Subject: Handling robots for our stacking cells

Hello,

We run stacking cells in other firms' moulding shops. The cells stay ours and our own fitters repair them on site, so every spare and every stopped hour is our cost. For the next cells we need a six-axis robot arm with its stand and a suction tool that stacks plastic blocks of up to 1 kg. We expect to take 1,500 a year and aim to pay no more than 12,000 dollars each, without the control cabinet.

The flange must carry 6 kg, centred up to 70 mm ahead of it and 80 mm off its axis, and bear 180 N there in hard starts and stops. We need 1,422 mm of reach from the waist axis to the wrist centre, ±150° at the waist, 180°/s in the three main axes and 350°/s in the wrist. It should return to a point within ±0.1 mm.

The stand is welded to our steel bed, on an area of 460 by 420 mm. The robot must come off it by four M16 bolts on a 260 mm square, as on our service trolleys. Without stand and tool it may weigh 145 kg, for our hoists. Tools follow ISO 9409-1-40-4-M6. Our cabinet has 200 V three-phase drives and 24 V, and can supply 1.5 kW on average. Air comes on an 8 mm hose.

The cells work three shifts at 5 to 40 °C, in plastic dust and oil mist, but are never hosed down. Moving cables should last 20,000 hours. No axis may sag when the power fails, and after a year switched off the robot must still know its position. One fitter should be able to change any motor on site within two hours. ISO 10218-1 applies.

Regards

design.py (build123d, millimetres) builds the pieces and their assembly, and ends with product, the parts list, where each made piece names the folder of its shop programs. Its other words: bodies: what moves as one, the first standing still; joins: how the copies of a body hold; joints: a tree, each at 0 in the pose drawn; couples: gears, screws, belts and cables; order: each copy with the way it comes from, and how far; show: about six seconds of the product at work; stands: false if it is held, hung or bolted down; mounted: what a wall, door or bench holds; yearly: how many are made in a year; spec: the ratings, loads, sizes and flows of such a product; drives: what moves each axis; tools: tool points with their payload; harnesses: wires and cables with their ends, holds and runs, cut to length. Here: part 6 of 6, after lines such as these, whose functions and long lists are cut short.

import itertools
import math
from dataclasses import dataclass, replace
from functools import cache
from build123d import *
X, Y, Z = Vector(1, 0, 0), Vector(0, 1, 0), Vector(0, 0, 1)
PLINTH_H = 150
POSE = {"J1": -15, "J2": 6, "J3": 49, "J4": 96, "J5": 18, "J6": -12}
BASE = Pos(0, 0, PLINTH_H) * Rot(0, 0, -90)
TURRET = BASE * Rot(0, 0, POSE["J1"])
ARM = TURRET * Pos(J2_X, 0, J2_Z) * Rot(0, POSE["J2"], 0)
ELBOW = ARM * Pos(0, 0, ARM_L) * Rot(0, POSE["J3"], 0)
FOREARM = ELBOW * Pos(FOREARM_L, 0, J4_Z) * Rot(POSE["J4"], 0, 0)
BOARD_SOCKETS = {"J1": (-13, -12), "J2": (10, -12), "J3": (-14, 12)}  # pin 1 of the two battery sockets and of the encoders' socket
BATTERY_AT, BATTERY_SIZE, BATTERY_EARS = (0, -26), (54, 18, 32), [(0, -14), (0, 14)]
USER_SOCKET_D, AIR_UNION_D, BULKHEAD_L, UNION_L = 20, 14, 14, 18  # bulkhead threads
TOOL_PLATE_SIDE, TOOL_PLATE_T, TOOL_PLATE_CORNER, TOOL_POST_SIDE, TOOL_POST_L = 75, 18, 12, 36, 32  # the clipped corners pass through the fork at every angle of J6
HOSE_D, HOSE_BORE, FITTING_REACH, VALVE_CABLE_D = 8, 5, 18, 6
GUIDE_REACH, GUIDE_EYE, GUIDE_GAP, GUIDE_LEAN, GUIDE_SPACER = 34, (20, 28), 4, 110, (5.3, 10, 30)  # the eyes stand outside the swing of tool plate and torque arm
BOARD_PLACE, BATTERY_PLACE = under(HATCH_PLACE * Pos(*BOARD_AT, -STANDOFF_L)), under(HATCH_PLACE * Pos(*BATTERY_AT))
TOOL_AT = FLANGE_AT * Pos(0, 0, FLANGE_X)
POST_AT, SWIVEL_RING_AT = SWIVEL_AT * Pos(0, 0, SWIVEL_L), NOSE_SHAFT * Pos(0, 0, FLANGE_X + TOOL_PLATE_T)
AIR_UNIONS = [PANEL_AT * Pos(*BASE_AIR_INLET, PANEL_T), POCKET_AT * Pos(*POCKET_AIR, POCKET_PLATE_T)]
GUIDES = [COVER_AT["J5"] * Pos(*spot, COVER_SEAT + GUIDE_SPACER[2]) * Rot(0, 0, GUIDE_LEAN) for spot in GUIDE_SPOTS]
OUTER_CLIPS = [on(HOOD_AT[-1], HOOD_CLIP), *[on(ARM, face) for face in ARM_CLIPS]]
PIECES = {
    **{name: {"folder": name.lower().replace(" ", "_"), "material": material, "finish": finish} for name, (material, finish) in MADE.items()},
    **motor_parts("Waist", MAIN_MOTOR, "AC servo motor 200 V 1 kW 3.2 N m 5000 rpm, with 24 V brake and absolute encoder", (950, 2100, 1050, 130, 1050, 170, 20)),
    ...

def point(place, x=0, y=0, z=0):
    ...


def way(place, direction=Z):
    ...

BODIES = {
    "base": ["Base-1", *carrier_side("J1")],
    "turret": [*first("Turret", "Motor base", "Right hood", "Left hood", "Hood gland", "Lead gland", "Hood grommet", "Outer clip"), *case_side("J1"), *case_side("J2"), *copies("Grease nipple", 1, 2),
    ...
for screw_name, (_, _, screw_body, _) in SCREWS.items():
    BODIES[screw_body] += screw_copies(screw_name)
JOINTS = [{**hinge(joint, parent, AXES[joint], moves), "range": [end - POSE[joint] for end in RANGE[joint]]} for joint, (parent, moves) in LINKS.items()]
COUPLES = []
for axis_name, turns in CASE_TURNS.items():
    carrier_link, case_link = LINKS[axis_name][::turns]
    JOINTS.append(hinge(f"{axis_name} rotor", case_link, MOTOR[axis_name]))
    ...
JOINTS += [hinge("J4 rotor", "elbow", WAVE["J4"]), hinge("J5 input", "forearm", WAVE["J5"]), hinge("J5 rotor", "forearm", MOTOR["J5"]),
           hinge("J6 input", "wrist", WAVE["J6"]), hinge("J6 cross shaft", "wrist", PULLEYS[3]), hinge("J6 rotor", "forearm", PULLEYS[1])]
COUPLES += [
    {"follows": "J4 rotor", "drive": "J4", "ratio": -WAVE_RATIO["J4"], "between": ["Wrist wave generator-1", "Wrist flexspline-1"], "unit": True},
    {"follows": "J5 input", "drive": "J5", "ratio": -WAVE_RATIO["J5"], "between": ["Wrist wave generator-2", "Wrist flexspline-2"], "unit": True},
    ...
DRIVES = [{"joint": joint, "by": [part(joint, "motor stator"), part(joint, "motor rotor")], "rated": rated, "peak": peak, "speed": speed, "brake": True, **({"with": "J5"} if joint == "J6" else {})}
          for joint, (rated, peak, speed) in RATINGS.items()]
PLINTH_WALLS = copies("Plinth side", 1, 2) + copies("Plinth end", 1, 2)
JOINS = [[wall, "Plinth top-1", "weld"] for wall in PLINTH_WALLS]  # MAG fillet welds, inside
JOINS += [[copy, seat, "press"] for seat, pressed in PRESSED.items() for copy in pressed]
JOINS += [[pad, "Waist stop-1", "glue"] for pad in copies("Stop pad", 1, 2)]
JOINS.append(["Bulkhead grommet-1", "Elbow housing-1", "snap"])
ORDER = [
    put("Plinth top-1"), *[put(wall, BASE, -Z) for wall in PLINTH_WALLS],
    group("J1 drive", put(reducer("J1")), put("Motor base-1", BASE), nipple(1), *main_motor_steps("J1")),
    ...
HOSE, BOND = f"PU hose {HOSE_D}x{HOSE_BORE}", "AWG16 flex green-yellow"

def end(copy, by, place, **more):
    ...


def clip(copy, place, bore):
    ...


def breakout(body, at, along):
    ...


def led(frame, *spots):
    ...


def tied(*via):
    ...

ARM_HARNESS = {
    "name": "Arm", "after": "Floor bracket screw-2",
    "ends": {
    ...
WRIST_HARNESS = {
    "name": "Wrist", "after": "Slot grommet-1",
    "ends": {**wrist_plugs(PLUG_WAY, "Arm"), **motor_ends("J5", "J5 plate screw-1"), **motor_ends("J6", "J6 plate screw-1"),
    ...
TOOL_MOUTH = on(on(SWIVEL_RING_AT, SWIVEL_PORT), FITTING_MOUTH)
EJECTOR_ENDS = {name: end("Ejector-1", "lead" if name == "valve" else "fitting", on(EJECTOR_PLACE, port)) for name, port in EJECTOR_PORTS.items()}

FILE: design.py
GUIDE_EYES = [point(place, GUIDE_REACH - GUIDE_EYE[0] / 2, 0, -GUIDE_EYE[1] / 2) for place in GUIDES]
CABLE_CLIPS = {name: clip(f"Outer clip-{number}", place, VALVE_CABLE_D) for number, (name, place) in enumerate(zip(("hood", "low", "high"), OUTER_CLIPS), 1)}
CABLE_TAIL = {"by": "open", "at": point(BASE, -70, -310, VALVE_CABLE_D / 2 - PLINTH_H), "out": way(BASE, (-3, 0, 2))}  # on the floor, where it goes on to the cabinet; its slack lets J1 turn
HARNESSES = [
    ARM_HARNESS, WRIST_HARNESS,
    {"name": "Battery", "after": "Battery screw-1",
     "ends": {"pack": end("Battery-1", "lead", BATTERY_PLACE * Pos(BOARD_SOCKETS["J1"][0], 0, BATTERY_SIZE[2])), "board": {"board": "Battery board-1", "ref": "J1"}},
     "runs": [["pack", 85, "board"]], "wires": [["PACK1", "pack.1", "board.1", "AWG24 red", 0.001], ["BAT-", "pack.2", "board.2", "AWG24 black", 0.001]]},
    {"name": "Vacuum hose", "after": "Suction cup-1", "ends": {"ejector": EJECTOR_ENDS["vacuum"], "tool": end("Tool fitting-1", "fitting", TOOL_MOUTH)},
     "runs": [["ejector", 962, *led(ELBOW, (160, 40, 238), (190, 38, 228)), *led(FOREARM, (-398, 80, -18), (-337, 66, 24), (-290, 30, 58), (-246, -30, 66)), *GUIDE_EYES,
               *led(FOREARM, (-10, -62, 91), (49, -45, 100), (100, -10, 80), (126, 40, 40), (124, 58, -10)), "tool"]],
     "cables": [{"kind": f"{HOSE} white", "d": HOSE_D, "from": "ejector", "to": "tool"}]},
    {"name": "Valve supply", "after": "Ejector screw-1",
     "ends": {"controller": CABLE_TAIL, "valve": EJECTOR_ENDS["valve"], "union": end("Air union-2", "fitting", AIR_UNIONS[1] * Pos(0, 0, UNION_L)), "ejector": EJECTOR_ENDS["air"]},
     "holds": {**CABLE_CLIPS, "bow": breakout("elbow", (126, -228, 172), (-3, 1, 4)), "notch": breakout("elbow", (68, -60, 256), Y)},
     "runs": [["controller", 960, *led(BASE, (-200, -310, -60), (-295, -255, 0), (-270, -175, 15), (-170, -162, 5), (-30, -165, 5), (50, -175, 60), (20, -190, 160)), "hood", 376, *led(TURRET, (70, -205, 420)), "low", 236, "high",
               480, *led(ARM, (25, -225, 480), (110, -260, 450), (190, -250, 510)), "bow"],
              ["union", 96, *led(ELBOW, (148, -215, 132)), "bow"], tied("bow", 220, *led(ELBOW, (98, -195, 215), (76, -125, 246)), "notch"), *[["notch", 87, name] for name in ("ejector", "valve")]],
     "cables": [{"kind": "2x0.5 grey robot cable", "d": VALVE_CABLE_D, "from": "controller", "to": "valve", "cores": [["VALVE", "1", "1", "brown", 0.05], ["0V", "2", "2", "blue", 0.05]]},
                {"kind": f"{HOSE} blue", "d": HOSE_D, "from": "union", "to": "ejector"}]},
]
SHOW = [
    {"move": {"J2": -12, "J3": -22, "J5": 20}, "seconds": 1},
    {"move": {"J1": 85, "J2": 10, "J3": -45, "J4": -96, "J5": 52, "J6": -90}, "seconds": 1.5},
    {"move": {"J2": 34, "J3": -34, "J5": 17}, "seconds": 0.8},
    {"move": {"J1": 40, "J2": -20, "J3": -70, "J4": -60, "J5": -85, "J6": 45}, "seconds": 1.4},
    {"move": {joint: 0 for joint in POSE}, "seconds": 1.5},
]

product = {
    "name": "Six-axis handling robot, 6 kg",
    "yearly": 1500,
    "pieces": PIECES,
    "bodies": BODIES,
    "joins": JOINS,
    "joints": JOINTS,
    "couples": COUPLES,
    "drives": DRIVES,
    "tools": [{"on": "Tool flange-1", "at": point(TOOL_AT), "payload_kg": 6}],
    "harnesses": HARNESSES,
    "order": ORDER,
    "show": SHOW,
    "stands": False,
    "mounted": PLINTH_WALLS,  # welded to the cell's steel bed
    "spec": {
        "grams": 130000 + 41000,  # the robot, and an estimate for plinth, valve box and tool
        "volts": 200, "watts": 1500,
        "flows": [{"of": "air", "bar": 0.8, "in": point(TOOL_MOUTH, z=-2), "out": point(POST_AT, z=TOOL_POST_L + 10), "bore": 2}],
        "mates": [["Tool flange-1", "PCD 40"], ["Base-1", "holes 260"]],
        "loads": [{"on": "Tool flange-1", "newtons": 180, "way": [0, 0, -1], "at": point(TOOL_AT)}],  # the payload at three times its weight
    },
}
